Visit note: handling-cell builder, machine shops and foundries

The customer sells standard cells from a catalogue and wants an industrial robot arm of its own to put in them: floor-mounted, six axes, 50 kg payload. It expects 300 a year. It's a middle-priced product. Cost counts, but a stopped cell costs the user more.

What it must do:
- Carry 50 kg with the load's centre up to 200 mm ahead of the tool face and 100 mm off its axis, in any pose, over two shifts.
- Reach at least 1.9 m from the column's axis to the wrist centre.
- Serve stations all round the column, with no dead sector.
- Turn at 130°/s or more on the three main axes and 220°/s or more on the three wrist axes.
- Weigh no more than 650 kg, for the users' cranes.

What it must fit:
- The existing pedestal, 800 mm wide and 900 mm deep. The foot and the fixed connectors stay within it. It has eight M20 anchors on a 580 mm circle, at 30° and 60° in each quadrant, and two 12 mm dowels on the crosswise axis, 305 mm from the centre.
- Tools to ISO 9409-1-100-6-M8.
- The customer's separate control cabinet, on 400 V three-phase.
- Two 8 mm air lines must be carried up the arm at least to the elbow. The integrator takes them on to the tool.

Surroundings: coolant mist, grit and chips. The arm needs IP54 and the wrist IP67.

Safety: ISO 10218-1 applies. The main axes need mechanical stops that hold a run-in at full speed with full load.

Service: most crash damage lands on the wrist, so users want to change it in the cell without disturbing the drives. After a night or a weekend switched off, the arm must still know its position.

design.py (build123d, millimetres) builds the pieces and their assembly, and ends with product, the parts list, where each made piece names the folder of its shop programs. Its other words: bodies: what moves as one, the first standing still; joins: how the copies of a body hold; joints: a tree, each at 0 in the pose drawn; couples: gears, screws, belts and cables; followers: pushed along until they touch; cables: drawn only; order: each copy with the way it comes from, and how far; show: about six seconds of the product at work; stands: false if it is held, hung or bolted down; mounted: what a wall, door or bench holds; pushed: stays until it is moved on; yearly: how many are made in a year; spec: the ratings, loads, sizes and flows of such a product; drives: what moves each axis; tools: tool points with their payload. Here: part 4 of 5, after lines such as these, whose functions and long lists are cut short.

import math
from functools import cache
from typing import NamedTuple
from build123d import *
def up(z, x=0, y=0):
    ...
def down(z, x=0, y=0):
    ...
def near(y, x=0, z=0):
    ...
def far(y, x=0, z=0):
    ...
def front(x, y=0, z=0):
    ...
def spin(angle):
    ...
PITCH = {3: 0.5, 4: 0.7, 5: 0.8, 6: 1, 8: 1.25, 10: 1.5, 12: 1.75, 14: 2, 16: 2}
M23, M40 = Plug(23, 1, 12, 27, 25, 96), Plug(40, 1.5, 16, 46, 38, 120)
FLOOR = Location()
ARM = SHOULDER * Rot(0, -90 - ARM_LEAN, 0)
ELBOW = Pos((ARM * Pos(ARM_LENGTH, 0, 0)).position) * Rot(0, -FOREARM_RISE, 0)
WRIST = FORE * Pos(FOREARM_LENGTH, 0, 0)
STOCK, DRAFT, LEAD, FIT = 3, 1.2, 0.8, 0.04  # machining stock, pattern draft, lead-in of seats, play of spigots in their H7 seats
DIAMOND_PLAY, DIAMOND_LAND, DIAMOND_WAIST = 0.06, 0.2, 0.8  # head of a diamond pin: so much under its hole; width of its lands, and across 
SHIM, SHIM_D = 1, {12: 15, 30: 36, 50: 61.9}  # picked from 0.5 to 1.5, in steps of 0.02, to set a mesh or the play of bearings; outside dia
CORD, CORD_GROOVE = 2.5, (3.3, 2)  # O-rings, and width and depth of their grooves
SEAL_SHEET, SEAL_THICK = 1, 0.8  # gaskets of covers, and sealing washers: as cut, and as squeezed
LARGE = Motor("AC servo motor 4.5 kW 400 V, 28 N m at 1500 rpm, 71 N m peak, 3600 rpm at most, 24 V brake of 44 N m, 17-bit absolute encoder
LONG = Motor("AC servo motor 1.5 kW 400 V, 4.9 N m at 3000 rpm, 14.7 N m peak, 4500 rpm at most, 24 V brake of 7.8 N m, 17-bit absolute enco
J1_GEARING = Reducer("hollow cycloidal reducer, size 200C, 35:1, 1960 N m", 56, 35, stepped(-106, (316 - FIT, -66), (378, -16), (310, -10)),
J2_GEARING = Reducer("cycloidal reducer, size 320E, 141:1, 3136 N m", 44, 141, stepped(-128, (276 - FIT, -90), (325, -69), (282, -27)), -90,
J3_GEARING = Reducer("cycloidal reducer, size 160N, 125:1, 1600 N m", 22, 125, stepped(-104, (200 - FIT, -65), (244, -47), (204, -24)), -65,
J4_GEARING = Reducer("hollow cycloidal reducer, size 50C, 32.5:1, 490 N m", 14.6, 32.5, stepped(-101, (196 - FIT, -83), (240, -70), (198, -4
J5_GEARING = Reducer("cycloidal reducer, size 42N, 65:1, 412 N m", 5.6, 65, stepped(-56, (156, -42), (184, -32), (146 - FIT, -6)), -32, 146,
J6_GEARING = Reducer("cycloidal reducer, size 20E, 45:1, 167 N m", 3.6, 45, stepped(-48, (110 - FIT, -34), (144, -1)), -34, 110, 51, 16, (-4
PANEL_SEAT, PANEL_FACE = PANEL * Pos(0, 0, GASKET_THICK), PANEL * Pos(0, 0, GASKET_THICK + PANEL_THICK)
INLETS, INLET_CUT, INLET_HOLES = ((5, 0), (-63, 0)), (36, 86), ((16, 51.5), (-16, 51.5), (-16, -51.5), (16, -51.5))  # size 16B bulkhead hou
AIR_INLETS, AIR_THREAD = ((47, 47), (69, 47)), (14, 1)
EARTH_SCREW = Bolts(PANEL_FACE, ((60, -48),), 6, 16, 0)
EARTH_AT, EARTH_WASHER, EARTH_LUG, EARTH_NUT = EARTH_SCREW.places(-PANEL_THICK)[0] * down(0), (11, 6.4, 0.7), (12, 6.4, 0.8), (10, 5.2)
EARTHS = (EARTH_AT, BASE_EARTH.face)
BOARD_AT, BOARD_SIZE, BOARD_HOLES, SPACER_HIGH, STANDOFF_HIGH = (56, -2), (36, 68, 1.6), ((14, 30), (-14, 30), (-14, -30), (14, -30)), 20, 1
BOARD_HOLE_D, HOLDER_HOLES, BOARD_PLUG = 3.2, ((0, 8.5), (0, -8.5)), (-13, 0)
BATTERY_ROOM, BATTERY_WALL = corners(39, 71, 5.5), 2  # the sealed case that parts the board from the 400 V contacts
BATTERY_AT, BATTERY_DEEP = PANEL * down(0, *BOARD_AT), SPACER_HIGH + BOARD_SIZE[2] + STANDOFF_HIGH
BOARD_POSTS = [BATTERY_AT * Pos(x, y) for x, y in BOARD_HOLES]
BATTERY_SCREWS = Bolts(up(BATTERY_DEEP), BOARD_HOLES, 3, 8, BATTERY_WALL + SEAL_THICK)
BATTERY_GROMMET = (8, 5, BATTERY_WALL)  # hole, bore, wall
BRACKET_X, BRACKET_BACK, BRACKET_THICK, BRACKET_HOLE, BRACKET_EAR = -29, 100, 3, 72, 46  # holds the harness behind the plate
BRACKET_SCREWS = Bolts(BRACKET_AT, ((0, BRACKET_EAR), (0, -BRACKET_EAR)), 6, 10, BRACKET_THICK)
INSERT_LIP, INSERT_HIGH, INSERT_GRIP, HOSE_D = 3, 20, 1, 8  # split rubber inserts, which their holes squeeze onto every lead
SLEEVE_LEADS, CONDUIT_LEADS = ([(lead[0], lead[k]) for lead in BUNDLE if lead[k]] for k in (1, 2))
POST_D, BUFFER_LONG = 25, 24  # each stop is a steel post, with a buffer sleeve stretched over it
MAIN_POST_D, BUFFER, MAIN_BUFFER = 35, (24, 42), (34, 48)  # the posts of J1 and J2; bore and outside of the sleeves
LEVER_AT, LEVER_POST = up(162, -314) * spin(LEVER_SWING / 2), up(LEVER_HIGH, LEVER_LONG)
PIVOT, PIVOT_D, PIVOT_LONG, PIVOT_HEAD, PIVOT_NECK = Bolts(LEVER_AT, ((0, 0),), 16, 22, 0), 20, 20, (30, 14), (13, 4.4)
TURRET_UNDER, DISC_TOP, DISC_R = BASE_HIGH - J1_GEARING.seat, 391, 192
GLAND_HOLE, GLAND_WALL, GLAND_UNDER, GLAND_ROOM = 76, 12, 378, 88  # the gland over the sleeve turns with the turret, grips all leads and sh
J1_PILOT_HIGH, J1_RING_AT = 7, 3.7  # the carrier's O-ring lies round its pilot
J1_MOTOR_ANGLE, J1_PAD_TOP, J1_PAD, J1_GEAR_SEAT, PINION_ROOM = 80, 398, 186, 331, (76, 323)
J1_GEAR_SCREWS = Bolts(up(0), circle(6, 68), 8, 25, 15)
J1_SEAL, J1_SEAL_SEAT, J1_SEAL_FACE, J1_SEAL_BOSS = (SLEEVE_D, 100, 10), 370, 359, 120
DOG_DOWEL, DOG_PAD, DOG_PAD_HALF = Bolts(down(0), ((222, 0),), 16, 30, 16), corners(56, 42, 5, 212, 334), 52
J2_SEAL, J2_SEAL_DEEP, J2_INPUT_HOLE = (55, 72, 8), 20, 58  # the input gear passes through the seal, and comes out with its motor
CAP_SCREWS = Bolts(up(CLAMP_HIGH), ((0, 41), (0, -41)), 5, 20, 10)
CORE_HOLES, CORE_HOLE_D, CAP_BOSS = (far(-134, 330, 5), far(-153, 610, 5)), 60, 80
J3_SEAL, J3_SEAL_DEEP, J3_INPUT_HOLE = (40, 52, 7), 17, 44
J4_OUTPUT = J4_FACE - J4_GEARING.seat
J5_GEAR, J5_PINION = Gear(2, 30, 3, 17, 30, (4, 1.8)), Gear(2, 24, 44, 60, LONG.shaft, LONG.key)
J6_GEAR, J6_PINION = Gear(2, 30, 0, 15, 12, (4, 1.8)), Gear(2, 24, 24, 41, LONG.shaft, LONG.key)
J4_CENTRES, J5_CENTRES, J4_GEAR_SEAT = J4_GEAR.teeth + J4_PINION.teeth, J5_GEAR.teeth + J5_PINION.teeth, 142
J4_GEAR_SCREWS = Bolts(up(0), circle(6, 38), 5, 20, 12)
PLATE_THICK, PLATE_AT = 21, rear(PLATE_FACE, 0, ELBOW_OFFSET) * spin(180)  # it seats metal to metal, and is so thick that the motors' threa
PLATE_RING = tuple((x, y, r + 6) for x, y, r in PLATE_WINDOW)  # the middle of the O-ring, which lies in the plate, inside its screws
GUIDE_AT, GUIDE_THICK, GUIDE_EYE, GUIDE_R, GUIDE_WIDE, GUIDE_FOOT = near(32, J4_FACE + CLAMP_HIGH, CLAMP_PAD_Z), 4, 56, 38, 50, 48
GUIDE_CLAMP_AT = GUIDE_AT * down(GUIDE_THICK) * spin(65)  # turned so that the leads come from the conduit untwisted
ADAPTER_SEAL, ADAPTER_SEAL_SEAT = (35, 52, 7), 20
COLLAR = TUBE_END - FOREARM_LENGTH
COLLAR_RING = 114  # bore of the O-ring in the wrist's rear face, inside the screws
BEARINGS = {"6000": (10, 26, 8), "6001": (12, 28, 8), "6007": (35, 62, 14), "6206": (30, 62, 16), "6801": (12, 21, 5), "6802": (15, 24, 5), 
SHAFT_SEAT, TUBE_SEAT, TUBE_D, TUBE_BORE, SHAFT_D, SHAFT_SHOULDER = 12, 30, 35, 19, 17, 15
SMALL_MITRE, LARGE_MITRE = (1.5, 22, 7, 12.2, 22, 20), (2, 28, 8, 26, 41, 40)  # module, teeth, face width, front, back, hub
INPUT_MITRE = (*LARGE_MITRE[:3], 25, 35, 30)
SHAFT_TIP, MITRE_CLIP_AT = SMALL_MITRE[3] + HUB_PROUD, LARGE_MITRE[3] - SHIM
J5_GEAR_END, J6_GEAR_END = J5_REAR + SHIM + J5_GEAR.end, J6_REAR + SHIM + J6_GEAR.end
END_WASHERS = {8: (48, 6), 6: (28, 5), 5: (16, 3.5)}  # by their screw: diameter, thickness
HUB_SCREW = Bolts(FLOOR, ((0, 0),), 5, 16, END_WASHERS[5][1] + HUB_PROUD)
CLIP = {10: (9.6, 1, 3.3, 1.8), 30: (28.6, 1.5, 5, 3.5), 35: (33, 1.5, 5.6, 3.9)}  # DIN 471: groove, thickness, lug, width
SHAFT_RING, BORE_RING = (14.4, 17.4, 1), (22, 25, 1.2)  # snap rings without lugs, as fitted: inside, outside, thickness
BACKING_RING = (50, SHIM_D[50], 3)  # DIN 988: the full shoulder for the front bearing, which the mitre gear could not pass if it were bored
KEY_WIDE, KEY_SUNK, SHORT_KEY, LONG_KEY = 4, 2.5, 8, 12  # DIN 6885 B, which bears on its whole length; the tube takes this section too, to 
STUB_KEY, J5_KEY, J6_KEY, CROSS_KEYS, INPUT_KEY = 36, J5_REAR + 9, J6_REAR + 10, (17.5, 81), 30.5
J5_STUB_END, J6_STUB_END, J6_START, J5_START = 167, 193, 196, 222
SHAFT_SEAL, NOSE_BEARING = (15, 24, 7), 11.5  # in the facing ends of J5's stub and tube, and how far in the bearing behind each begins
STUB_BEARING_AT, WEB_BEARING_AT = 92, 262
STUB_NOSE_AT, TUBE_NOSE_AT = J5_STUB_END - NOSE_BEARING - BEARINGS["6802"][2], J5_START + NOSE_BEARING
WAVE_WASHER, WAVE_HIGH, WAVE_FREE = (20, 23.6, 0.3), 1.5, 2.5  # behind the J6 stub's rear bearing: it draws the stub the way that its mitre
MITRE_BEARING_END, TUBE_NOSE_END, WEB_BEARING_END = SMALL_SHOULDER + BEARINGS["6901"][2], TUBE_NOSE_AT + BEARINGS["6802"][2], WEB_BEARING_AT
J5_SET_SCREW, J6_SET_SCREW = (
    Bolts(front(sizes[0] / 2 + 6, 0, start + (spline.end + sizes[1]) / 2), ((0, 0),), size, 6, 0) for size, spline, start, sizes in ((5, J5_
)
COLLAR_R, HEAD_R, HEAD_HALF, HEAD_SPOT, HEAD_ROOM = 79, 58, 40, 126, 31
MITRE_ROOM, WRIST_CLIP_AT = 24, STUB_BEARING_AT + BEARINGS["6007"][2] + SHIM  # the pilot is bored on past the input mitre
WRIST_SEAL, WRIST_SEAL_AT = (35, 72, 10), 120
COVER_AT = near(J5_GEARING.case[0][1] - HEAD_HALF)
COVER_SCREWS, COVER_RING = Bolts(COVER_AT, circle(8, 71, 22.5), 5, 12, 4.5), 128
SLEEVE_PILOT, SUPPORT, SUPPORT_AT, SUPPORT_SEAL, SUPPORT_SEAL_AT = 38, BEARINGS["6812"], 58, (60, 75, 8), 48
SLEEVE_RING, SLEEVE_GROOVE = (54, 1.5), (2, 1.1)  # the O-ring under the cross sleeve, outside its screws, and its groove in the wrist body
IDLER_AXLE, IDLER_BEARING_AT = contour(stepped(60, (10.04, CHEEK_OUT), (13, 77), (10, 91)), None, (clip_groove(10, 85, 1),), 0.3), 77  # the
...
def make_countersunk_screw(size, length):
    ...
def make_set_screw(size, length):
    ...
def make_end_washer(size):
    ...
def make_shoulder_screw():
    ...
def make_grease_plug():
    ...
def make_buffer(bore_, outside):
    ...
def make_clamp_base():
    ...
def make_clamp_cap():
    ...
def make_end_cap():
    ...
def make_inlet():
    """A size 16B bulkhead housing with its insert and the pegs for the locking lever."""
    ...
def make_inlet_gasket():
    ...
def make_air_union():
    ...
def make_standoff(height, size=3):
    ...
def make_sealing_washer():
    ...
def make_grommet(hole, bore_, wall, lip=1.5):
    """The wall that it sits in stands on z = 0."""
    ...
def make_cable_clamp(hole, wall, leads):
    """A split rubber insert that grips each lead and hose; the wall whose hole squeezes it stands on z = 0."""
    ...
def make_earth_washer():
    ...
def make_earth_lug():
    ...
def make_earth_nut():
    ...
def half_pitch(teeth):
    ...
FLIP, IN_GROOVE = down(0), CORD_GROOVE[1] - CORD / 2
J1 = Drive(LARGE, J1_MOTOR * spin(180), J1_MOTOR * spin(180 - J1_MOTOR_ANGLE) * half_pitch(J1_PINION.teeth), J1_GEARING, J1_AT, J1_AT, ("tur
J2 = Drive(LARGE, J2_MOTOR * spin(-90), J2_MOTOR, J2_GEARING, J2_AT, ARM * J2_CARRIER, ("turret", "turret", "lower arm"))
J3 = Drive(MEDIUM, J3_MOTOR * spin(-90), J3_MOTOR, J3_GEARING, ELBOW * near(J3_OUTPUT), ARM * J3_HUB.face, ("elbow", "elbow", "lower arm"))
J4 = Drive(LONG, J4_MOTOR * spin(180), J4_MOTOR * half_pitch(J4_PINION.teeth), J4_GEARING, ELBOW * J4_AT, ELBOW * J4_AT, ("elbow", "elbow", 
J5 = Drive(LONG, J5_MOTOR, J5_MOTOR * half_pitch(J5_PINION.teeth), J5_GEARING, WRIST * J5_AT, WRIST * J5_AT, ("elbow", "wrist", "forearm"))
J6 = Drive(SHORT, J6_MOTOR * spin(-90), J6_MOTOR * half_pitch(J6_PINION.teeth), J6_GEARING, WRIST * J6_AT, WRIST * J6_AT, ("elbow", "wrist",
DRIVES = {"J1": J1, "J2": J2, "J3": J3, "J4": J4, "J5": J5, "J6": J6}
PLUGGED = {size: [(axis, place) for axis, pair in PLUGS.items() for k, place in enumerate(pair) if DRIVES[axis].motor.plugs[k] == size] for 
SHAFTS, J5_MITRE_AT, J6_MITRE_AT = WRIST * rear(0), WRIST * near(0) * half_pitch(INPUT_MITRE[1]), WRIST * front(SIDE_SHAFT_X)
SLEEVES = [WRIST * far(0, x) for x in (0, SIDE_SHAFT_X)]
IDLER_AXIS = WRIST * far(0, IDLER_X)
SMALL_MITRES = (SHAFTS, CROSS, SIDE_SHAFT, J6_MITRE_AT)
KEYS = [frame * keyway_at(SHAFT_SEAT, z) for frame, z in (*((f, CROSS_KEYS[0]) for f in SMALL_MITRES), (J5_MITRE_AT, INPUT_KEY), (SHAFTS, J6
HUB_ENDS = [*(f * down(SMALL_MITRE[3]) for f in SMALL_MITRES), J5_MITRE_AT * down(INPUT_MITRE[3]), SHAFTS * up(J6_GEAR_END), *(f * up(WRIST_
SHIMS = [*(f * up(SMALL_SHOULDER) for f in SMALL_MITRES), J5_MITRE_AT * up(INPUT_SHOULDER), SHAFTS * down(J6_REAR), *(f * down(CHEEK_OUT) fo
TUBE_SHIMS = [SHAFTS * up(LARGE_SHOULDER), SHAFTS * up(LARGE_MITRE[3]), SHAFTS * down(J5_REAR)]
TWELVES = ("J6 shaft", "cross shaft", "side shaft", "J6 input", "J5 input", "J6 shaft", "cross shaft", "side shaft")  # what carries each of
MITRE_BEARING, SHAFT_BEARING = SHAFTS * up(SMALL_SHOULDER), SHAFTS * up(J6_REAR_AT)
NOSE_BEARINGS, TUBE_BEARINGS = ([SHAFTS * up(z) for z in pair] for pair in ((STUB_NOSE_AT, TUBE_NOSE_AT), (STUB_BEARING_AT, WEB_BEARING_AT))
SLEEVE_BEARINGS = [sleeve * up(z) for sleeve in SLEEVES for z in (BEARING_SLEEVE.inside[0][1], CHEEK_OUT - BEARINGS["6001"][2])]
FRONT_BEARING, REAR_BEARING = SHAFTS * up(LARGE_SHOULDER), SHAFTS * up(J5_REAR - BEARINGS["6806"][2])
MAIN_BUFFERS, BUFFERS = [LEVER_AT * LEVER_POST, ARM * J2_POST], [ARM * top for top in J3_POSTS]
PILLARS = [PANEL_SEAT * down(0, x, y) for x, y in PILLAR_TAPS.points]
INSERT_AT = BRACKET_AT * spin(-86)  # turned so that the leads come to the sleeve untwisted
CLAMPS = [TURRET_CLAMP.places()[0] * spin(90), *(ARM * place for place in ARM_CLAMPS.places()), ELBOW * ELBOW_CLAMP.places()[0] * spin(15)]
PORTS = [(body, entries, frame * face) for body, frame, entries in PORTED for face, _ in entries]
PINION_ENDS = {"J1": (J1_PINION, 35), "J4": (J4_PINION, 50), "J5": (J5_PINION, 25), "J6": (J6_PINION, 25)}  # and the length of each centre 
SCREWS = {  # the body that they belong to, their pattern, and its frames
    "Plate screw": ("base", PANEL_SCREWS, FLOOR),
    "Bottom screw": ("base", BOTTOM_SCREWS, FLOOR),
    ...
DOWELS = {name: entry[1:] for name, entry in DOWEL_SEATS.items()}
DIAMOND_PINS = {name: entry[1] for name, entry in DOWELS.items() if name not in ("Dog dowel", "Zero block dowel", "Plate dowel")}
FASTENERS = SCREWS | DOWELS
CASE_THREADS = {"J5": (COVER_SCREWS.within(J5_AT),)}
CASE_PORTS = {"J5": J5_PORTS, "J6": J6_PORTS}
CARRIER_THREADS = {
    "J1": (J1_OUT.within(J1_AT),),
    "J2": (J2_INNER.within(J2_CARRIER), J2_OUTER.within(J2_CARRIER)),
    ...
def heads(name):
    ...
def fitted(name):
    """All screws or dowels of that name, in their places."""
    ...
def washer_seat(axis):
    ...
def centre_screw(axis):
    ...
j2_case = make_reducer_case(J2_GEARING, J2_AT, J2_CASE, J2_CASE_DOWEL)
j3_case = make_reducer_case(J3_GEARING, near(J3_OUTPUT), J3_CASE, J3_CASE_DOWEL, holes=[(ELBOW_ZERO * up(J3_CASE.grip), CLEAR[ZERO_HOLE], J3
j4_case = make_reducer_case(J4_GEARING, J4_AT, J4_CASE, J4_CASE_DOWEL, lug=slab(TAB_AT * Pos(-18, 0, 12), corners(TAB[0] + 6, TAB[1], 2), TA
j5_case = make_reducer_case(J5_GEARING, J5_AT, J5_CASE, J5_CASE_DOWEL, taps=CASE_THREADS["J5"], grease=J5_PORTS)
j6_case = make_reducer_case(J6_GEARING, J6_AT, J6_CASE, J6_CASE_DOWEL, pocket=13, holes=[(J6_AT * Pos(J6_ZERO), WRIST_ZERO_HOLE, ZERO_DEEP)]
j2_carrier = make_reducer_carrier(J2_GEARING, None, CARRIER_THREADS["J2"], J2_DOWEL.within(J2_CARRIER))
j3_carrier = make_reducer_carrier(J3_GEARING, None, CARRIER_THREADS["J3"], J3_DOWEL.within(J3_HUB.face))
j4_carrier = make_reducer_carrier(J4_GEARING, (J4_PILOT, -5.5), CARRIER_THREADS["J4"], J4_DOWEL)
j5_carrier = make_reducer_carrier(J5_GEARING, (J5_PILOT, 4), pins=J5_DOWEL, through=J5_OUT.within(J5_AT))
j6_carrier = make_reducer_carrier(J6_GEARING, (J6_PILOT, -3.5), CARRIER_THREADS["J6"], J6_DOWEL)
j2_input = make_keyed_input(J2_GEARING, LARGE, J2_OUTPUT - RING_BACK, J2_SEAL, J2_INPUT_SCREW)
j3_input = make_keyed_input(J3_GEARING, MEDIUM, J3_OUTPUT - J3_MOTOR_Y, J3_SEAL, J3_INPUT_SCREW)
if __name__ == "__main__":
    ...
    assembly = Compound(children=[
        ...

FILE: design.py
        *[J1.carrier * place * make_open_bearing(*J1_GEARING.bearing) for place in input_bearings(J1_GEARING)],  # J1 input bearing
        J1.case * up(J1_GEARING.seat + IN_GROOVE) * make_o_ring(J1_GEARING.o_ring),  # J1 case O-ring-1
        J1.carrier * up(J1_RING_AT) * make_o_ring(J1_GEARING.seal),  # J1 carrier O-ring-1
        J2.housing * make_motor_housing(J2.motor),  # J2 motor housing-1
        J2.housing * make_motor_stator(J2.motor),  # J2 stator-1
        J2.rotor * make_motor_rotor(J2.motor),  # J2 rotor-1
        *[J2.housing * place * make_sealed_bearing(*J2.motor.bearing) for place in motor_bearings(J2.motor)],  # J2 motor bearing
        J2.housing * make_motor_brake(J2.motor),  # J2 brake-1
        J2.housing * motor_seal(J2.motor),  # J2 oil seal-1
        J2.housing * make_motor_encoder(J2.motor),  # J2 encoder-1
        J2.housing * up(-IN_GROOVE) * make_o_ring(J2.motor.o_ring),  # J2 motor O-ring-1
        J2.case * j2_case,  # J2 reducer case-1
        J2.carrier * j2_carrier,  # J2 reducer carrier-1
        *[J2.case * place * make_main_bearing(J2_GEARING) for place in main_bearings(J2_GEARING)],  # J2 main bearing
        *[J2.carrier * place * make_cycloid_disc(J2_GEARING) for place in discs(J2_GEARING)],  # J2 cycloid disc
        *[J2.carrier * place * make_crankshaft(J2_GEARING) for place in cranks(J2_GEARING)],  # J2 crankshaft
        J2.case * up(J2_GEARING.seat + IN_GROOVE) * make_o_ring(J2_GEARING.o_ring),  # J2 case O-ring-1
        J2.carrier * up(-IN_GROOVE) * make_o_ring(J2_GEARING.seal),  # J2 carrier O-ring-1
        J3.housing * make_motor_housing(J3.motor),  # J3 motor housing-1
        J3.housing * make_motor_stator(J3.motor),  # J3 stator-1
        J3.rotor * make_motor_rotor(J3.motor),  # J3 rotor-1
        *[J3.housing * place * make_sealed_bearing(*J3.motor.bearing) for place in motor_bearings(J3.motor)],  # J3 motor bearing
        J3.housing * make_motor_brake(J3.motor),  # J3 brake-1
        J3.housing * motor_seal(J3.motor),  # J3 oil seal-1
        J3.housing * make_motor_encoder(J3.motor),  # J3 encoder-1
        J3.housing * up(-IN_GROOVE) * make_o_ring(J3.motor.o_ring),  # J3 motor O-ring-1
        J3.case * j3_case,  # J3 reducer case-1
        J3.carrier * j3_carrier,  # J3 reducer carrier-1
        *[J3.case * place * make_main_bearing(J3_GEARING) for place in main_bearings(J3_GEARING)],  # J3 main bearing
        *[J3.carrier * place * make_cycloid_disc(J3_GEARING) for place in discs(J3_GEARING)],  # J3 cycloid disc
        *[J3.carrier * place * make_crankshaft(J3_GEARING) for place in cranks(J3_GEARING)],  # J3 crankshaft
        J3.case * up(J3_GEARING.seat + IN_GROOVE) * make_o_ring(J3_GEARING.o_ring),  # J3 case O-ring-1
        J3.carrier * up(-IN_GROOVE) * make_o_ring(J3_GEARING.seal),  # J3 carrier O-ring-1
        J4.housing * make_motor_housing(J4.motor),  # J4 motor housing-1
        J4.housing * make_motor_stator(J4.motor),  # J4 stator-1
        J4.rotor * make_motor_rotor(J4.motor),  # J4 rotor-1
        *[J4.housing * place * make_sealed_bearing(*J4.motor.bearing) for place in motor_bearings(J4.motor)],  # J4 motor bearing
        J4.housing * make_motor_brake(J4.motor),  # J4 brake-1
        J4.housing * motor_seal(J4.motor),  # J4 oil seal-1
        J4.housing * make_motor_encoder(J4.motor),  # J4 encoder-1
        J4.housing * up(-IN_GROOVE) * make_o_ring(J4.motor.o_ring),  # J4 motor O-ring-1
        J4.case * j4_case,  # J4 reducer case-1
        J4.carrier * j4_carrier,  # J4 reducer carrier-1
        *[J4.case * place * make_main_bearing(J4_GEARING) for place in main_bearings(J4_GEARING)],  # J4 main bearing
        *[J4.carrier * place * make_cycloid_disc(J4_GEARING) for place in discs(J4_GEARING)],  # J4 cycloid disc
        *[J4.carrier * place * make_crankshaft(J4_GEARING) for place in cranks(J4_GEARING)],  # J4 crankshaft
        *[J4.carrier * place * make_open_bearing(*J4_GEARING.bearing) for place in input_bearings(J4_GEARING)],  # J4 input bearing
        J4.case * up(J4_GEARING.seat + IN_GROOVE) * make_o_ring(J4_GEARING.o_ring),  # J4 case O-ring-1
        J4.carrier * up(-IN_GROOVE) * make_o_ring(J4_GEARING.seal),  # J4 carrier O-ring-1
        J5.housing * make_motor_housing(J5.motor),  # J5 motor housing-1
        J5.housing * make_motor_stator(J5.motor),  # J5 stator-1
        J5.rotor * make_motor_rotor(J5.motor),  # J5 rotor-1
        *[J5.housing * place * make_sealed_bearing(*J5.motor.bearing) for place in motor_bearings(J5.motor)],  # J5 motor bearing
        J5.housing * make_motor_brake(J5.motor),  # J5 brake-1
        J5.housing * motor_seal(J5.motor),  # J5 oil seal-1
        J5.housing * make_motor_encoder(J5.motor),  # J5 encoder-1
        J5.housing * up(-IN_GROOVE) * make_o_ring(J5.motor.o_ring),  # J5 motor O-ring-1
        J5.case * j5_case,  # J5 reducer case-1
        J5.carrier * j5_carrier,  # J5 reducer carrier-1
        *[J5.case * place * make_main_bearing(J5_GEARING) for place in main_bearings(J5_GEARING)],  # J5 main bearing
        *[J5.carrier * place * make_cycloid_disc(J5_GEARING) for place in discs(J5_GEARING)],  # J5 cycloid disc
        *[J5.carrier * place * make_crankshaft(J5_GEARING) for place in cranks(J5_GEARING)],  # J5 crankshaft
        *[J5.carrier * place * make_open_bearing(*J5_GEARING.bearing) for place in input_bearings(J5_GEARING)],  # J5 input bearing
        J5.case * up(J5_GEARING.seat - IN_GROOVE) * make_o_ring(J5_GEARING.o_ring),  # J5 case O-ring-1
        J5.carrier * up(-IN_GROOVE) * make_o_ring(J5_GEARING.seal),  # J5 carrier O-ring-1
        J6.housing * make_motor_housing(J6.motor),  # J6 motor housing-1
        J6.housing * make_motor_stator(J6.motor),  # J6 stator-1
        J6.rotor * make_motor_rotor(J6.motor),  # J6 rotor-1
        *[J6.housing * place * make_sealed_bearing(*J6.motor.bearing) for place in motor_bearings(J6.motor)],  # J6 motor bearing
        J6.housing * make_motor_brake(J6.motor),  # J6 brake-1
        J6.housing * motor_seal(J6.motor),  # J6 oil seal-1
        J6.housing * make_motor_encoder(J6.motor),  # J6 encoder-1
        J6.housing * up(-IN_GROOVE) * make_o_ring(J6.motor.o_ring),  # J6 motor O-ring-1
        J6.case * j6_case,  # J6 reducer case-1
        J6.carrier * j6_carrier,  # J6 reducer carrier-1
        *[J6.case * place * make_main_bearing(J6_GEARING) for place in main_bearings(J6_GEARING)],  # J6 main bearing
        *[J6.carrier * place * make_cycloid_disc(J6_GEARING) for place in discs(J6_GEARING)],  # J6 cycloid disc
        *[J6.carrier * place * make_crankshaft(J6_GEARING) for place in cranks(J6_GEARING)],  # J6 crankshaft
        *[J6.carrier * place * make_open_bearing(*J6_GEARING.bearing) for place in input_bearings(J6_GEARING)],  # J6 input bearing
        J6.case * up(J6_GEARING.seat + IN_GROOVE) * make_o_ring(J6_GEARING.o_ring),  # J6 case O-ring-1
        J6.carrier * up(-IN_GROOVE) * make_o_ring(J6_GEARING.seal),  # J6 carrier O-ring-1
        J1.case * spin(J1_MOTOR_ANGLE) * make_j1_input(),  # J1 reducer input-1
        J2.case * j2_input,  # J2 reducer input-1
        J3.case * j3_input,  # J3 reducer input-1
        J4.case * spin(90) * make_j4_input(),  # J4 reducer input-1
        J5.case * half_pitch(-INPUT_MITRE[1]) * make_j5_input(),  # J5 reducer input-1

        J6.case * make_j6_input(),  # J6 reducer input-1
        WRIST * COVER_AT * up(-IN_GROOVE) * make_o_ring(COVER_RING),  # Cover O-ring-1
        ELBOW * PLATE_AT * up(IN_GROOVE) * make_plate_o_ring(),  # Plate O-ring-1
        SLEEVES[0] * up(HEAD_HALF - SLEEVE_GROOVE[1] + SLEEVE_RING[1] / 2) * make_o_ring(*SLEEVE_RING),  # Sleeve O-ring-1
        WRIST * front(COLLAR + IN_GROOVE) * make_o_ring(COLLAR_RING),  # Collar O-ring-1
        *[place * make_motor_plug(M40) for _, place in PLUGGED[M40]],  # Power plug
        *[place * make_motor_plug(M23) for _, place in PLUGGED[M23]],  # Motor plug
        washer_seat("J1") * make_end_washer(LARGE.end_thread),  # Large end washer-1
        *[washer_seat(axis) * make_end_washer(LONG.end_thread) for axis in ("J4", "J5", "J6")],  # Small end washer
        centre_screw("J1"),  # J1 pinion screw-1
        centre_screw("J4"),  # J4 pinion screw-1
        centre_screw("J5"),  # J5 pinion screw-1
        centre_screw("J6"),  # J6 pinion screw-1
        SHAFTS * make_mitre_gear(LARGE_MITRE, J5_GEAR.bore),  # Tube mitre gear-1
        J5_MITRE_AT * make_mitre_gear(INPUT_MITRE, J6_GEAR.bore),  # Input mitre gear-1
        *[place * make_mitre_gear(SMALL_MITRE, J6_GEAR.bore) for place in SMALL_MITRES],  # Small mitre gear
        *[place * make_key(SHORT_KEY) for place in (*KEYS, SHAFTS * keyway_at(TUBE_SEAT, STUB_KEY))],  # Short key
        SHAFTS * keyway_at(TUBE_SEAT, J5_KEY) * make_key(LONG_KEY),  # Long key-1
        *[place * make_shim(SHAFT_SEAT + FIT, SHIM_D[SHAFT_SEAT], SHIM) for place in SHIMS],  # Shaft shim
        *[place * make_shim(TUBE_SEAT + FIT, SHIM_D[TUBE_SEAT], SHIM) for place in TUBE_SHIMS],  # Tube shim
        SHAFTS * up(WRIST_CLIP_AT) * make_shim(*BACKING_RING[:2], SHIM),  # Bearing shim-1
        *[place * make_end_washer(HUB_SCREW.size) for place in HUB_ENDS],  # Hub washer
        *[place * up(END_WASHERS[HUB_SCREW.size][1]) * make_countersunk_screw(HUB_SCREW.size, HUB_SCREW.length) for place in HUB_ENDS],  # Hub screw
        SHAFTS * J5_SET_SCREW.face * make_set_screw(J5_SET_SCREW.size, J5_SET_SCREW.length),  # J5 set screw-1
        SHAFTS * J6_SET_SCREW.face * make_set_screw(J6_SET_SCREW.size, J6_SET_SCREW.length),  # J6 set screw-1
        SHAFTS * up(STUB_NOSE_AT - WAVE_HIGH) * make_wave_washer(),  # Wave washer-1
        *[SHAFTS * place * make_snap_ring(*SHAFT_RING) for place in (up(J5_STUB_END - NOSE_BEARING), down(TUBE_NOSE_AT))],  # Shaft snap ring
        SHAFTS * down(TUBE_NOSE_AT) * make_snap_ring(*BORE_RING),  # Bore snap ring-1
        *[SHAFTS * place * make_shaft_circlip(TUBE_D) for place in (down(WEB_BEARING_AT), up(WEB_BEARING_END))],  # Web circlip
        *[SHAFTS * place * make_shaft_circlip(TUBE_SEAT) for place in (down(MITRE_CLIP_AT), up(J5_GEAR_END))],  # Tube circlip
        IDLER_AXIS * up(IDLER_BEARING_AT + BEARINGS["6000"][2]) * make_shaft_circlip(BEARINGS["6000"][0]),  # Idler circlip-1
        FRONT_BEARING * make_shim(*BACKING_RING),  # Backing ring-1
        *[SHAFTS * place * make_bore_circlip() for place in (up(WRIST_CLIP_AT), down(WEB_BEARING_AT))],  # Bore circlip
        FRONT_BEARING * make_inner_ring("6206"),  # Front bearing inner ring-1
        FRONT_BEARING * make_outer_ring("6206"),  # Front bearing outer ring-1
        REAR_BEARING * make_inner_ring("6806"),  # Rear bearing inner ring-1
        REAR_BEARING * make_outer_ring("6806"),  # Rear bearing outer ring-1
        *[place * make_inner_ring("6007") for place in TUBE_BEARINGS],  # Tube bearing inner ring
        *[place * make_outer_ring("6007") for place in TUBE_BEARINGS],  # Tube bearing outer ring
        MITRE_BEARING * make_inner_ring("6901"),  # Mitre bearing inner ring-1
        MITRE_BEARING * make_outer_ring("6901"),  # Mitre bearing outer ring-1
        *[place * make_inner_ring("6802") for place in NOSE_BEARINGS],  # Nose bearing inner ring
        *[place * make_outer_ring("6802") for place in NOSE_BEARINGS],  # Nose bearing outer ring
        SHAFT_BEARING * make_inner_ring("6801"),  # Shaft bearing inner ring-1
        SHAFT_BEARING * make_outer_ring("6801"),  # Shaft bearing outer ring-1
        *[place * make_inner_ring("6001") for place in SLEEVE_BEARINGS],  # Sleeve bearing inner ring
        *[place * make_outer_ring("6001") for place in SLEEVE_BEARINGS],  # Sleeve bearing outer ring
        IDLER_AXIS * up(IDLER_BEARING_AT) * make_inner_ring("6000"),  # Idler bearing inner ring-1
        IDLER_AXIS * up(IDLER_BEARING_AT) * make_outer_ring("6000"),  # Idler bearing outer ring-1
        WRIST * far(SUPPORT_AT) * make_inner_ring("6812"),  # Support bearing inner ring-1
        WRIST * far(SUPPORT_AT) * make_outer_ring("6812"),  # Support bearing outer ring-1
        down(J1_SEAL_SEAT) * make_lip_seal(*J1_SEAL),  # J1 lip seal-1
        J2.rotor * up(J2_SEAL_DEEP - J2_SEAL[2]) * make_lip_seal(*J2_SEAL),  # J2 lip seal-1
        J3.rotor * up(J3_SEAL_DEEP - J3_SEAL[2]) * make_lip_seal(*J3_SEAL),  # J3 lip seal-1
        J4.carrier * down(ADAPTER_SEAL_SEAT + ADAPTER_SEAL[2]) * make_lip_seal(*ADAPTER_SEAL),  # Adapter lip seal-1
        SHAFTS * down(WRIST_SEAL_AT + WRIST_SEAL[2]) * make_lip_seal(*WRIST_SEAL),  # Wrist lip seal-1
        WRIST * far(SUPPORT_SEAL_AT) * make_lip_seal(*SUPPORT_SEAL),  # Support lip seal-1
        *[SHAFTS * place * make_lip_seal(*SHAFT_SEAL) for place in (down(J5_STUB_END), up(J5_START))],  # Shaft lip seal
        *[place * up(-1) * make_grease_plug() for *_, place in PORTS],  # Grease plug
        LEVER_AT * make_shoulder_screw(),  # Pivot screw-1
        *[place * make_buffer(*MAIN_BUFFER) for place in MAIN_BUFFERS],  # Main buffer
        *[place * make_buffer(*BUFFER) for place in BUFFERS],  # Buffer
        *[place * make_clamp_base() for place in CLAMPS],  # Clamp base
        *[place * make_clamp_cap() for place in CLAMPS],  # Clamp cap
        *[ARM * place * make_end_cap() for place in CORE_HOLES],  # Core hole cap
        PANEL_FACE * up(SEAL_THICK, *INLETS[0]) * make_inlet(),  # Power inlet-1
        PANEL_FACE * up(SEAL_THICK, *INLETS[1]) * make_inlet(),  # Signal inlet-1
        *[PANEL_FACE * Pos(x, y) * make_inlet_gasket() for x, y in INLETS],  # Inlet gasket
        *[PANEL_FACE * Pos(x, y) * make_air_union() for x, y in AIR_INLETS],  # Air union
        *[place * make_standoff(SPACER_HIGH) for place in BOARD_POSTS],  # Spacer
        *[place * up(SPACER_HIGH + BOARD_SIZE[2]) * make_standoff(STANDOFF_HIGH) for place in BOARD_POSTS],  # Standoff
        *[place * make_standoff(BRACKET_BACK, BRACKET_SCREWS.size) for place in PILLARS],  # Pillar
        *[BATTERY_AT * place * make_sealing_washer() for place in BATTERY_SCREWS.places(BATTERY_WALL)],  # Sealing washer
        BATTERY_AT * up(BATTERY_DEEP, *BOARD_PLUG) * make_grommet(*BATTERY_GROMMET),  # Case grommet-1
        INSERT_AT * make_cable_clamp(BRACKET_HOLE, BRACKET_THICK, SLEEVE_LEADS),  # Cable clamp-1
        up(GLAND_UNDER) * make_cable_clamp(GLAND_HOLE, GLAND_WALL, SLEEVE_LEADS),  # Turret cable clamp-1
        ELBOW * GUIDE_CLAMP_AT * make_cable_clamp(GUIDE_EYE, GUIDE_THICK, CONDUIT_LEADS),  # Elbow cable clamp-1
        *[place * make_earth_washer() for place in EARTHS],  # Earth washer
        *[place * up(EARTH_WASHER[2]) * make_earth_lug() for place in EARTHS],  # Earth lug
        EARTH_AT * up(EARTH_WASHER[2] + EARTH_LUG[2]) * make_earth_nut(),  # Earth nut-1
        *fitted("Plate screw"),  # Plate screw
        *fitted("Bottom screw"),  # Bottom screw
        *fitted("Inlet screw"),  # Inlet screw
        *fitted("Earth screw"),  # Earth screw
        *fitted("Base earth screw"),  # Base earth screw
        *fitted("Battery case screw"),  # Battery case screw
        *fitted("Lid screw"),  # Lid screw
        *fitted("Bracket screw"),  # Bracket screw
        *fitted("J1 case screw"),  # J1 case screw
        *fitted("J1 gear screw"),  # J1 gear screw
        *fitted("Turret screw"),  # Turret screw
        *fitted("Dog screw"),  # Dog screw
        *fitted("Dog bolt"),  # Dog bolt
        *fitted("J1 motor screw"),  # J1 motor screw
        *fitted("J2 case screw"),  # J2 case screw
        *fitted("J2 motor screw"),  # J2 motor screw
        *fitted("Stop bar screw"),  # Stop bar screw
        *fitted("Zero block screw"),  # Zero block screw
        *fitted("Turret clamp screw"),  # Turret clamp screw
        *fitted("Turret cap screw"),  # Turret cap screw
        *fitted("J2 input screw"),  # J2 input screw
        *fitted("Inner shoulder screw"),  # Inner shoulder screw
        *fitted("Outer shoulder screw"),  # Outer shoulder screw
        *fitted("Shoulder blanking screw"),  # Shoulder blanking screw
        *fitted("Inner elbow screw"),  # Inner elbow screw
        *fitted("Outer elbow screw"),  # Outer elbow screw
        *fitted("Elbow blanking screw"),  # Elbow blanking screw
        *fitted("Arm clamp screw"),  # Arm clamp screw
        *fitted("Arm cap screw"),  # Arm cap screw
        *fitted("J3 input screw"),  # J3 input screw
        *fitted("J3 case screw"),  # J3 case screw
        *fitted("J3 motor screw"),  # J3 motor screw
        *fitted("J4 case screw"),  # J4 case screw
        *fitted("Motor plate screw"),  # Motor plate screw
        *fitted("Wrist motor screw"),  # Wrist motor screw
        *fitted("Guide screw"),  # Guide screw
        *fitted("Elbow clamp screw"),  # Elbow clamp screw
        *fitted("Elbow cap screw"),  # Elbow cap screw
        *fitted("J4 gear screw"),  # J4 gear screw
        *fitted("Forearm screw"),  # Forearm screw
        *fitted("Zero tab screw"),  # Zero tab screw
        *fitted("Collar screw"),  # Collar screw
        *fitted("J5 carrier screw"),  # J5 carrier screw
        *fitted("Cross sleeve screw"),  # Cross sleeve screw
        *fitted("Side sleeve screw"),  # Side sleeve screw
        *fitted("J5 case screw"),  # J5 case screw
        *fitted("Round cover screw"),  # Round cover screw
        *fitted("Gear cover screw"),  # Gear cover screw
        *fitted("J6 case screw"),  # J6 case screw
        *fitted("Flange screw"),  # Flange screw
        *fitted("Turret dowel"),  # Turret dowel
        *fitted("Shoulder dowel"),  # Shoulder dowel
        *fitted("Elbow dowel"),  # Elbow dowel
        *fitted("Plate dowel"),  # Plate dowel
        *fitted("Plate diamond pin"),  # Plate diamond pin
        *fitted("Adapter dowel"),  # Adapter dowel
        *fitted("Collar dowel"),  # Collar dowel
        *fitted("Wrist dowel"),  # Wrist dowel
        *fitted("Flange dowel"),  # Flange dowel
        *fitted("Dog dowel"),  # Dog dowel
        *fitted("Zero block dowel"),  # Zero block dowel
        *fitted("Zero block diamond pin"),  # Zero block diamond pin
        *fitted("Root dowel"),  # Root dowel
        *fitted("J1 case dowel"),  # J1 case dowel
        *fitted("J2 case dowel"),  # J2 case dowel
        *fitted("J3 case dowel"),  # J3 case dowel
        *fitted("J4 case dowel"),  # J4 case dowel
        *fitted("J5 case dowel"),  # J5 case dowel
        *fitted("J6 case dowel"),  # J6 case dowel
    ])  # fmt: skip


# ---------------------------------------------------------------- the product
ORANGE, BLACK, DARK_STEEL, BRIGHT = "#f0a31c paint", "#1b1f19 paint", "blackened steel", "bright steel"
IRON, LIGHT_ALLOY, BAR_ALLOY, STEEL, GEAR_STEEL, SHAFT_STEEL = "ductile iron", "aluminium A356", "aluminium 6061-T6", "steel C45", "case-hardening steel 16MnCr5", "alloy steel 42CrMo4"
DUCTILE_STEEL = "structural steel S355"
MADE = {
    "Base": ("cast iron", BLACK),
    "Gasket": ("rubber NBR", "black rubber"),
    "Connector plate": ("mild steel S235", BLACK),
    "Battery board": ("FR4", "green plastic"),
    "Battery case": (BAR_ALLOY, "aluminium"),
    "Cable sleeve": (STEEL, BRIGHT),
    "Stop lever": (SHAFT_STEEL, DARK_STEEL),
    "Turret": (IRON, ORANGE),
    "Stop dog": (DUCTILE_STEEL, DARK_STEEL),
    "Stop bar": (SHAFT_STEEL, ORANGE),
    "Zero block": (STEEL, DARK_STEEL),
    "Lower arm": (IRON, ORANGE),
    "Shoulder disc": (STEEL, DARK_STEEL),
    "Elbow disc": (STEEL, DARK_STEEL),
    "Elbow housing": (LIGHT_ALLOY, ORANGE),
    "Motor plate": (BAR_ALLOY, ORANGE),
    "Cable guide": ("mild steel S235", BLACK),
    "Forearm adapter": (BAR_ALLOY, ORANGE),
    "Zero tab": (BAR_ALLOY, ORANGE),
    "Forearm tube": (LIGHT_ALLOY, ORANGE),
    "J5 tube": (SHAFT_STEEL, BRIGHT),
    "J6 shaft": (SHAFT_STEEL, BRIGHT),
    "Wrist body": (IRON, ORANGE),
    "Tilt housing": (LIGHT_ALLOY, ORANGE),
    "Bearing sleeve": (STEEL, BRIGHT),
    "Cross shaft": (SHAFT_STEEL, BRIGHT),
    "Idler axle": (SHAFT_STEEL, BRIGHT),
    "Round cover": (BAR_ALLOY, ORANGE),
    "Gear cover": (BAR_ALLOY, ORANGE),
    "Tool flange": (STEEL, DARK_STEEL),
} | dict.fromkeys(("J1 gear", "J1 pinion", "J4 gear", "J4 pinion", "J5 gear", "J5 pinion", "J6 gear", "J6 pinion", "Wrist gear", "Idler"), (GEAR_STEEL, BRIGHT))
MADE |= dict.fromkeys(("Bottom gasket", "Cover gasket", "Lid gasket"), MADE["Gasket"])
MADE |= {
    "Battery lid": ("mild steel S235", BLACK),
    "Cable bracket": ("mild steel S235", BLACK),
    "Sleeve bush": ("acetal (POM)", "white plastic"),
    "Stop pin": (SHAFT_STEEL, DARK_STEEL),
    "Shoulder stop pin": (DUCTILE_STEEL, DARK_STEEL),
    "Bottom cover": ("mild steel S235", BLACK),
    "Bearing spacer": (STEEL, BRIGHT),
}
MADE |= dict.fromkeys(("J5 stub", "J6 stub", "J5 coupling", "J6 coupling"), (SHAFT_STEEL, BRIGHT))
MOTOR_PARTS = {  # copies, share of the mass, material, finish
    "motor housing": (1, 0.299, "aluminium", "black paint"),
    "stator": (1, 0.36, "copper", "copper"),
    "rotor": (1, 0.18, "steel", BRIGHT),
    "motor bearing": (2, 0.01, "bearing steel", BRIGHT),
    "oil seal": (1, 0.001, "rubber NBR", "black rubber"),
    "brake": (1, 0.12, "steel", "zinc steel"),
    "encoder": (1, 0.02, "aluminium", "dark grey plastic"),
}
REDUCER_PARTS = {
    "reducer case": (1, 0.3, "steel", ORANGE),
    "reducer carrier": (1, 0.46, "steel", DARK_STEEL),
    "reducer input": (1, 0.015, "steel", BRIGHT),
    "main bearing": (2, 0.018, "bearing steel", BRIGHT),
    "cycloid disc": (2, 0.05, "bearing steel", BRIGHT),
    "crankshaft": (3, 0.022, "bearing steel", BRIGHT),
    "input bearing": (2, 0.005, "bearing steel", BRIGHT),
}
HOLLOW_INPUTS, INPUT_BEARINGS = {"J1": 4500, "J4": 2200}, {"J1": 300, "J4": 95, "J5": 15, "J6": 15}  # grams
BALL_BEARINGS = {
    "Front bearing": ("6206", 200), "Tube bearing": ("6007", 150), "Rear bearing": ("6806", 26), "Mitre bearing": ("6901", 11), "Nose bearing": ("6802", 7), "Shaft bearing": ("6801", 6),
    "Sleeve bearing": ("6001", 22), "Idler bearing": ("6000", 19), "Support bearing": ("6812", 103),
}  # fmt: skip
LIP_SEALS = {"J1": J1_SEAL, "J2": J2_SEAL, "J3": J3_SEAL, "Adapter": ADAPTER_SEAL, "Wrist": WRIST_SEAL, "Support": SUPPORT_SEAL, "Shaft": SHAFT_SEAL}
FAST_SEALS = ("J2", "J3")  # on input gears that turn with their motors: fluorocarbon rubber


def xyz(vector):
    return [round(value, 5) for value in vector]


def way(frame):
    return xyz(frame.z_axis.direction)


def thread(frame, size, pitch, start, end, male=False):
    return {"male": male, "d": size, "pitch": pitch, "from": xyz((frame * up(start)).position), "to": xyz((frame * up(end)).position)}


def taps(*patterns):
    return [thread(place, bolts.size, PITCH[bolts.size], 0, -bolts.thread) for bolts in patterns for place in bolts.places()]


def bought(name, material, finish, grams, threads=None, **words):
    return {"bought": name, "material": material, "finish": finish, "grams": round(grams, 1)} | ({"threads": threads} if threads else {}) | words


def reducer_parts(axis):
    return {part: entry for part, entry in REDUCER_PARTS.items() if part != "input bearing" or DRIVES[axis].gearing.bearing}


def drive_pieces(axis, drive):
    m, r = drive.motor, drive.gearing
    gear_screws = {"J1": (J1_GEAR_SCREWS._replace(face=up(J1_GEAR_SEAT - TURRET_UNDER)),), "J4": (J4_GEAR_SCREWS._replace(face=down(J4_GEAR_SEAT - J4_OUTPUT)),), "J5": end_threads(J5_INPUT, 1), "J6": end_threads(J6_INPUT, -1)}
    threads = {
        "motor housing": [thread(place, plug.socket, plug.pitch, 1, plug.socket_high, male=True) for place, plug in zip(sockets(m), m.plugs)],
        "rotor": [thread(up(m.reach), m.end_thread, PITCH[m.end_thread], 0, -3 * m.end_thread)],
        "reducer case": taps(*CASE_THREADS.get(axis, ())) + [thread(face, *PORT_THREAD, 0, -PORT_TAPPED) for face, _ in CASE_PORTS.get(axis, ())],
        "reducer carrier": taps(*CARRIER_THREADS.get(axis, ())),
        "reducer input": taps(*gear_screws.get(axis, ())),
    }
    units = {f"{axis} {part}": bought(unit.name, material, finish, 1000 * share * unit.kilograms, threads.get(part)) for unit, parts in ((m, MOTOR_PARTS), (r, reducer_parts(axis))) for part, (_, share, material, finish) in parts.items()}
    for part, grams in (("reducer input", HOLLOW_INPUTS), ("input bearing", INPUT_BEARINGS)):
        if axis in grams:
            units[f"{axis} {part}"]["grams"] = grams[axis]
    return units | {f"{axis} {seat} O-ring": {"bought": f"ORING {bore_}x{CORD}"} for seat, bore_ in (("motor", m.o_ring), ("case", r.o_ring), ("carrier", r.seal))}


def circlip(d, grams):
    return bought(f"shaft circlip DIN 471 {d} x {CLIP[d][1]}, groove {CLIP[d][0]} x {CLIP[d][1] + 0.1:g}", "spring steel", "blackened spring steel", grams, flexible=True)


def spacer(height, grams, size=3):
    stud = STANDOFFS[size][1]
    return bought(f"male-female hexagon standoff M{size} x {height} + {stud}, brass", "brass", "brass", grams, [thread(FLOOR, size, PITCH[size], 0, -stud, male=True), thread(up(height), size, PITCH[size], 0, -stud)])


def washer_screw(name, grams):
    size, length = SCREWS[name][1].size, SCREWS[name][1].length
    threads = [thread(up(WASHER_THICK - length), size, PITCH[size], 2 * size + 12, 0, male=True)]
    return bought(f"socket cap screw M{size}x{length}, 12.9, with captive washer {WASHERS[name]} x {WASHER_THICK}", "alloy steel 12.9", DARK_STEEL, grams, threads)


def diamond_pin(pin):
    grams = 0.0053 * pin.size**2 * pin.length
    return bought(f"diamond locating pin, shank {pin.size} p6 x {pin.length - pin.grip}, head {pin.size - DIAMOND_PLAY:g} x {pin.grip}, hardened", "bearing steel", BRIGHT, grams)


def motor_plug(p, amps, grams):
    return bought(f"angled M{p.socket} servo plug, keyed, 630 V {amps} A", "zinc", "nickel", grams, [thread(FLOOR, p.socket, p.pitch, 1, p.socket_high)])


def shim(bore_, grams):
    return bought(f"precision shim ring {bore_} x {SHIM_D[bore_]:.0f} x {SHIM}, steel", "spring steel", BRIGHT, grams)


def grommet(sizes, grams):
    return bought("rubber grommet {} x {}, {} mm panel".format(*sizes), "rubber", "black rubber", grams, flexible=True)


def cable_clamp(hole, wall, leads, grams):
    return bought(f"split cable clamp, rubber grommet {hole} x {INSERT_HIGH} for {len(leads)} leads, {wall} mm panel, IP54", "rubber", "black rubber", grams, flexible=True)


def buffer_sleeve(sizes, grams):
    return bought("polyurethane buffer sleeve {} x {} x {}, 90 Shore A".format(*sizes, BUFFER_LONG), "TPU", "black plastic", grams)


def mitre(sizes, bore_, grams):
    return bought(f"mitre gear, module {sizes[0]}, {sizes[1]} teeth, bore {bore_} H6 with keyway, case-hardened and lapped", GEAR_STEEL, BRIGHT, grams)


PIECES = {name: {"folder": name.lower().replace(" ", "_"), "material": material, "finish": finish} for name, (material, finish) in MADE.items()}
for axis_, drive_ in DRIVES.items():
    PIECES |= drive_pieces(axis_, drive_)
PIECES |= {name: {"bought": f"ISO4762 M{b.size}x{b.length}", "finish": ORANGE if "blanking" in name else DARK_STEEL} for name, (_, b, *_) in SCREWS.items()}
PIECES |= {name: diamond_pin(b) if name in DIAMOND_PINS else {"bought": f"ISO2338 {b.size}x{b.length}"} for name, (_, b, _) in DOWELS.items()}
PIECES |= {f"{axis} pinion screw": {"bought": f"ISO10642 M{DRIVES[axis].motor.end_thread}x{length}"} for axis, (_, length) in PINION_ENDS.items()}
PIECES |= {f"{name} {side} ring": bought("ball bearing {} 2RS, {} x {} x {}".format(size, *BEARINGS[size]), "bearing steel", BRIGHT, share * grams) for name, (size, grams) in BALL_BEARINGS.items() for side, share in (("inner", 0.3), ("outer", 0.7))}
PIECES |= {f"{name} lip seal": bought("rotary shaft seal {} x {} x {}, type A, {}".format(*size, "fkm" if name in FAST_SEALS else "nbr"), "rubber", "black rubber", size[1] / 2) for name, size in LIP_SEALS.items()}
PIECES |= {
    "Forearm screw": washer_screw("Forearm screw", 41),
    "Collar screw": washer_screw("Collar screw", 9.5),
    "Power plug": motor_plug(M40, 70, 480),
    "Motor plug": motor_plug(M23, 30, 150),
    "Cover O-ring": {"bought": f"ORING {COVER_RING}x{CORD}"},
    "Sleeve O-ring": {"bought": "ORING {}x{}".format(*SLEEVE_RING)},
    "Collar O-ring": {"bought": f"ORING {COLLAR_RING}x{CORD}"},
    "Plate O-ring": bought(f"O-ring, cord {CORD}, {outline(PLATE_RING).outer_wire().length:.0f} round, nbr 70", "rubber NBR", "black rubber", 4.2),
    "Dog dowel": bought(f"hardened dowel pin ISO 8734 {DOG_DOWEL.size} m6 x {DOG_DOWEL.length}", "bearing steel", BRIGHT, 46),
    "Hub screw": {"bought": f"ISO10642 M{HUB_SCREW.size}x{HUB_SCREW.length}"},
    "J5 set screw": {"bought": f"ISO4026 M{J5_SET_SCREW.size}x{J5_SET_SCREW.length}"},
    "J6 set screw": {"bought": f"ISO4026 M{J6_SET_SCREW.size}x{J6_SET_SCREW.length}"},
    "Hub washer": bought("shaft end washer 16 x 3.5, countersunk for M5", STEEL, DARK_STEEL, 4),
    "Large end washer": bought("shaft end washer 48 x 6, countersunk for M8", STEEL, DARK_STEEL, 79),
    "Small end washer": bought("shaft end washer 28 x 5, countersunk for M6", STEEL, DARK_STEEL, 21),
    "Tube mitre gear": mitre(LARGE_MITRE, J5_GEAR.bore, 130),
    "Input mitre gear": mitre(INPUT_MITRE, J6_GEAR.bore, 145),
    "Small mitre gear": mitre(SMALL_MITRE, J6_GEAR.bore, 38),
    "Short key": bought(f"parallel key DIN6885 B 4 x 4 x {SHORT_KEY}, steel C45", STEEL, BRIGHT, 0.9),
    "Long key": bought(f"parallel key DIN6885 B 4 x 4 x {LONG_KEY}, steel C45", STEEL, BRIGHT, 1.4),
    "Shaft shim": shim(SHAFT_SEAT, 0.5),
    "Tube shim": shim(TUBE_SEAT, 2.4),
    "Backing ring": bought("support ring DIN 988 S 50 x 62 x 3, hardened and ground", "spring steel", BRIGHT, 25),
    "Bearing shim": shim(BACKING_RING[0], 8),
    "Wave washer": bought("wave spring washer for bearing 6802, {1} x {0} x {2}, FREE {3}, 35 N".format(*WAVE_WASHER, WAVE_FREE), "spring steel", BRIGHT, 0.3, flexible=True),
    "Shaft snap ring": bought("snap ring without lugs for a shaft of 15, circlip type WR 15, groove 14.4 x 1.1", "spring steel", "blackened spring steel", 0.6, flexible=True),
    "Bore snap ring": bought("snap ring without lugs for a bore of 24, circlip type BR 24, groove 25 x 1.3", "spring steel", "blackened spring steel", 1, flexible=True),
    "Web circlip": circlip(TUBE_D, 4),
    "Tube circlip": circlip(30, 3.3),
    "Idler circlip": circlip(10, 0.3),
    "Bore circlip": bought("bore circlip DIN 472 62 x 2, groove 65 x 2.15", "spring steel", "blackened spring steel", 12, flexible=True),
    "Grease plug": bought("taper screw plug DIN906 M10x1, steel, hexagon socket 5", "mild steel S235", DARK_STEEL, 3.9, [thread(FLOOR, *PORT_THREAD, 0, -8, male=True)]),
    "Pivot screw": bought(f"shoulder screw {PIVOT_D} x {PIVOT_LONG}, M{PIVOT.size}, ISO 7379, 12.9", "alloy steel 12.9", DARK_STEEL, 152, [thread(FLOOR, PIVOT.size, PITCH[PIVOT.size], -PIVOT_NECK[1], -PIVOT.length, male=True)]),
    "Buffer": buffer_sleeve(BUFFER, 27),
    "Main buffer": buffer_sleeve(MAIN_BUFFER, 26),
    "Clamp base": bought("conduit clamp NW 48, base with single fixing", "PA6", "black plastic", 60, taps(CAP_SCREWS)),
    "Clamp cap": bought("conduit clamp NW 48, cap", "PA6", "black plastic", 44),
    "Core hole cap": bought("rubber-covered end cap 60 x 8", "rubber", ORANGE, 30),
    "Power inlet": bought("bulkhead housing size 16B with keyed pin modules, 690 V, 40 A on 12 poles, 400 V, 16 A on 8, and earth", "aluminium", "grey paint", 290),
    "Signal inlet": bought("bulkhead housing size 16B with keyed pin insert, 250 V, 10 A on 72 poles, and earth", "aluminium", "grey paint", 270),
    "Inlet gasket": bought(f"flat flange gasket for a bulkhead housing of size 16B, {SEAL_SHEET} thick, nbr", "rubber NBR", "black rubber", 2),
    "Air union": bought("push-in bulkhead union M14x1, 8 mm tube, 10 bar", "brass", "nickel", 28, [thread(FLOOR, *AIR_THREAD, 0, -10, male=True)]),
    "Standoff": spacer(STANDOFF_HIGH, 2.7),
    "Spacer": spacer(SPACER_HIGH, 4.4),
    "Pillar": spacer(BRACKET_BACK, 73, BRACKET_SCREWS.size),
    "Sealing washer": bought("sealing washer for M3, 3 x 7 x 1, nbr", "rubber", "black rubber", 0.1),
    "Case grommet": grommet(BATTERY_GROMMET, 0.3),
    "Cable clamp": cable_clamp(BRACKET_HOLE, BRACKET_THICK, SLEEVE_LEADS, 85),
    "Turret cable clamp": cable_clamp(GLAND_HOLE, GLAND_WALL, SLEEVE_LEADS, 90),
    "Elbow cable clamp": cable_clamp(GUIDE_EYE, GUIDE_THICK, CONDUIT_LEADS, 54),

    "Earth washer": bought("toothed lock washer DIN 6797 A 6.4", "spring steel", "zinc steel", 0.3),
    "Earth lug": bought("ring lug M6 for 4 mm2, angled, tinned", "copper", "nickel", 3),
    "Earth nut": {"bought": f"ISO4032 M{EARTH_SCREW.size}"},
}


def numbered(name, *numbers):
    return [f"{name}-{k}" for k in numbers]


def one(*names):
    return [f"{name}-1" for name in names]


def all_of(name):
    return numbered(name, *range(1, len(heads(name)) + 1))


def unit(axis, parts, *only):
    return [copy for part in only or parts for copy in numbered(f"{axis} {part}", *range(1, parts[part][0] + 1))]


def plugs(axis):
    return [f"{name}-{k}" for name, size in (("Power plug", M40), ("Motor plug", M23)) for k, (owner, _) in enumerate(PLUGGED[size], 1) if owner == axis]


def pinion(axis):
    return [*one(f"{axis} pinion", f"{axis} pinion screw"), "Large end washer-1" if axis == "J1" else f"Small end washer-{int(axis[1]) - 3}"]


BODIES = {
    "base": [],
    "stop lever": one("Stop lever", "Main buffer"),
    "turret": one("Turret", "Stop dog", "Stop bar", "Zero block", "J1 lip seal", "J2 lip seal", "Turret cable clamp", "Clamp base", "Clamp cap"),
    "lower arm": [*one("Lower arm", "Shoulder disc", "Elbow disc", "Shoulder stop pin"), "Main buffer-2", *numbered("Stop pin", 1, 2), *numbered("Buffer", 1, 2), *numbered("Clamp base", 2, 3), *numbered("Clamp cap", 2, 3), *numbered("Core hole cap", 1, 2)],
    "elbow": [*one("Elbow housing", "Plate O-ring", "Motor plate", "Cable guide", "Elbow cable clamp", "J3 lip seal"), "Clamp base-4", "Clamp cap-4"],
    "forearm": [
        *one("Forearm adapter", "Zero tab", "Forearm tube", "Wrist body", "Bearing sleeve", "Sleeve O-ring", "Collar O-ring", "Adapter lip seal", "Wrist lip seal", "Backing ring", "Bearing shim", "Front bearing outer ring", "Support bearing inner ring"),
        *(copy for name in ("Sleeve bearing outer ring", "Tube bearing outer ring", "Bore circlip") for copy in numbered(name, 1, 2)),
    ],
    "wrist": [*one("Tilt housing", "Round cover", "Cover O-ring", "Gear cover", "Cover gasket", "Idler axle", "Idler circlip", "Idler bearing inner ring", "Support bearing outer ring", "Support lip seal"), "Bearing sleeve-2", *numbered("Sleeve bearing outer ring", 3, 4)],
    "flange": one("Tool flange"),
    "J1 input": one("J1 reducer input", "J1 gear"),
    "J4 input": one("J4 reducer input", "J4 gear", "Rear bearing outer ring"),
    "J5 input": one("J5 reducer input", "Input mitre gear"),
    "J6 input": ["J6 reducer input-1", "Small mitre gear-4"],
    "J5 tube": [
        *one("J5 tube", "J5 coupling", "J5 set screw", "J5 stub", "J5 gear", "Long key", "Tube mitre gear", "Wave washer", "Bore snap ring"), "Short key-9", *numbered("Tube shim", 1, 2, 3),
        *one("Front bearing inner ring", "Rear bearing inner ring", "Mitre bearing outer ring", "Shaft bearing outer ring"),
        *(copy for name in ("Tube circlip", "Web circlip", "Tube bearing inner ring", "Nose bearing outer ring", "Shaft lip seal") for copy in numbered(name, 1, 2)),
    ],
    "J6 shaft": [
        *one("J6 shaft", "J6 coupling", "J6 set screw", "J6 stub", "J6 gear", "Small mitre gear", "Mitre bearing inner ring", "Shaft bearing inner ring"),
        *(copy for name in ("Nose bearing inner ring", "Shaft snap ring") for copy in numbered(name, 1, 2)),
    ],
    "cross shaft": [*one("Cross shaft", "Bearing spacer", "Wrist gear"), "Small mitre gear-2", *numbered("Sleeve bearing inner ring", 1, 2)],
    "idler": one("Idler", "Idler bearing outer ring"),
    "side shaft": ["Cross shaft-2", "Bearing spacer-2", "Wrist gear-2", "Small mitre gear-3", *numbered("Sleeve bearing inner ring", 3, 4)],
}
for axis_, drive_ in DRIVES.items():
    BODIES[f"{axis_} rotor"] = one(f"{axis_} rotor") + (pinion(axis_) if axis_ in PINION_ENDS else one(f"{axis_} reducer input"))
    BODIES[drive_.bodies[0]] += unit(axis_, MOTOR_PARTS, "motor housing", "stator", "motor bearing", "oil seal", "brake", "encoder") + one(f"{axis_} motor O-ring") + plugs(axis_)
    BODIES[drive_.bodies[1]] += unit(axis_, REDUCER_PARTS, "reducer case", "main bearing") + one(f"{axis_} case O-ring")
    BODIES[drive_.bodies[2]] += unit(axis_, REDUCER_PARTS, "reducer carrier", "cycloid disc", "crankshaft") + one(f"{axis_} carrier O-ring")  # the cranks also spin, and the discs orbit
    BODIES[drive_.bodies[2]] += unit(axis_, REDUCER_PARTS, "input bearing") if drive_.gearing.bearing else []
for name_, (body_, *_) in FASTENERS.items():
    BODIES[body_] += all_of(name_)
for k_, (body_, *_) in enumerate(PORTS, 1):
    BODIES[body_] += numbered("Grease plug", k_)
for k_, body_ in enumerate(TWELVES, 1):
    BODIES[body_] += [f"Shaft shim-{k_}", f"Short key-{k_}", f"Hub washer-{k_}", f"Hub screw-{k_}"]


def hinge(name, on, moves, frame, span=None):
    return {"name": name, "type": "hinge", "on": on, "moves": moves, "at": xyz(frame.position), "axis": way(frame)} | ({"range": span} if span else {})


def mesh(follows, drive, ratio, follower, driver, **words):
    return {"follows": follows, "drive": drive, "ratio": ratio, "between": [follower, driver]} | words


def reduction(axis, follows, ratio):
    return mesh(follows, axis, ratio, f"{axis} reducer input-1", f"{axis} crankshaft-1", unit=True)


def servo(axis, rated, peak, speed, coupled=None):
    return {"joint": axis, "by": one(f"{axis} stator", f"{axis} rotor"), "rated": rated, "peak": peak, "speed": speed, "brake": True} | ({"with": coupled} if coupled else {})


# The order of assembly: each step comes down the z of a frame
def put(copies, frame, travel):
    return {"put": [copies] if isinstance(copies, str) else copies, "from": way(frame), "travel": travel}


def drive_in(*names):
    return [put(all_of(name), heads(name)[0], FASTENERS[name][1].length + 30) for name in names]


def along_tube(name):
    """Screws between the forearm's flanges come in from the side, one by one."""
    _, bolts, frame = FASTENERS[name]
    length, outward = bolts.length, [(place.position - (frame * bolts.face).position).normalized() for place in bolts._replace(grip=0).heads(frame)]
    return [{"put": [copy], "path": [xyz(place.z_axis.direction * (length + 5)), xyz(out * 60)]} for copy, place, out in zip(all_of(name), heads(name), outward)]


def aside(name, steps, frame, travel):
    """Built on a bench from its first copies, then fitted as one."""
    return [{"group": name, "steps": [{"put": steps[0]}, *steps[1:]]}, put(f"@{name}", frame, travel)]


def rings(name, k=1):
    return numbered(f"{name} inner ring", k) + numbered(f"{name} outer ring", k)


def keyed(k, gear, frame, key=None):
    """A shim, a key, the gear over it, and the washer and screw that clamp it."""
    return [put(f"Shaft shim-{k}", frame, 20), key or put(f"Short key-{k}", KEYS[k - 1], 10), put(gear, frame, 20), put(f"Hub washer-{k}", frame, 6), put(f"Hub screw-{k}", frame, 25)]


def fit_motor(axis):
    drive = DRIVES[axis]
    steps = [unit(axis, MOTOR_PARTS), put(f"{axis} motor O-ring-1", drive.rotor, 60)]
    if axis in PINION_ENDS:
        gear, screw, washer = pinion(axis)
        steps += [put(gear, drive.rotor, 60), put(washer, drive.rotor, 10), put(screw, drive.rotor, 70)]
    else:
        steps += [put(f"{axis} reducer input-1", drive.rotor, 60), *drive_in(f"{axis} input screw")]
    return aside(f"{axis} motor", steps, drive.rotor * FLIP, 110)


def fit_reducer(axis, *steps):
    """steps: done on the bench, where the carrier's back lies on the anvil as its dowel is pressed in."""
    case = DRIVES[axis].case
    outside = case * FLIP if axis == "J5" else case
    seals = [put(f"{axis} case O-ring-1", outside * FLIP, 100), put(f"{axis} carrier O-ring-1", case, 40)]
    parts = [part for part in reducer_parts(axis) if axis in PINION_ENDS or part != "reducer input"]  # J2's and J3's input gears come loose, for the motor's shaft
    return drive_in(f"{axis} case dowel") + aside(f"{axis} reducer", [unit(axis, REDUCER_PARTS, *parts), *seals, *steps], outside, 200)


def fit_sleeve(k, *steps):
    frame = SLEEVES[k - 1]
    bench = [[f"Bearing sleeve-{k}"], *steps, put(rings("Sleeve bearing", 2 * k - 1), frame * FLIP, 12), put(f"Bearing spacer-{k}", frame, 35), put(rings("Sleeve bearing", 2 * k), frame, 12), put(f"Cross shaft-{k}", frame * FLIP, 65)]
    return aside(f"sleeve {k}", bench + keyed(k + 1, f"Small mitre gear-{k + 1}", frame * FLIP), frame, 70)


def fit_clamps(name, *numbers):
    frame = CLAMPS[numbers[0] - 1]
    return [put(numbered("Clamp base", *numbers), frame, 30), *drive_in(f"{name} clamp screw"), put(numbered("Clamp cap", *numbers), frame, 30), *drive_in(f"{name} cap screw")]


def shut_ports(entries):
    return [put(f"Grease plug-{k}", place, 40) for k, (_, group, place) in enumerate(PORTS, 1) if group is entries]


def along_shaft(key, frame, lift=6, travel=60):
    """A key that is brought along its shaft, then dropped into its way."""
    return {"put": [key], "path": [xyz(frame.z_axis.direction * lift), xyz(SHAFTS.z_axis.direction * travel)]}


NEAR_SIDE, FAR_SIDE, AHEAD = near(0), far(0), J4.case
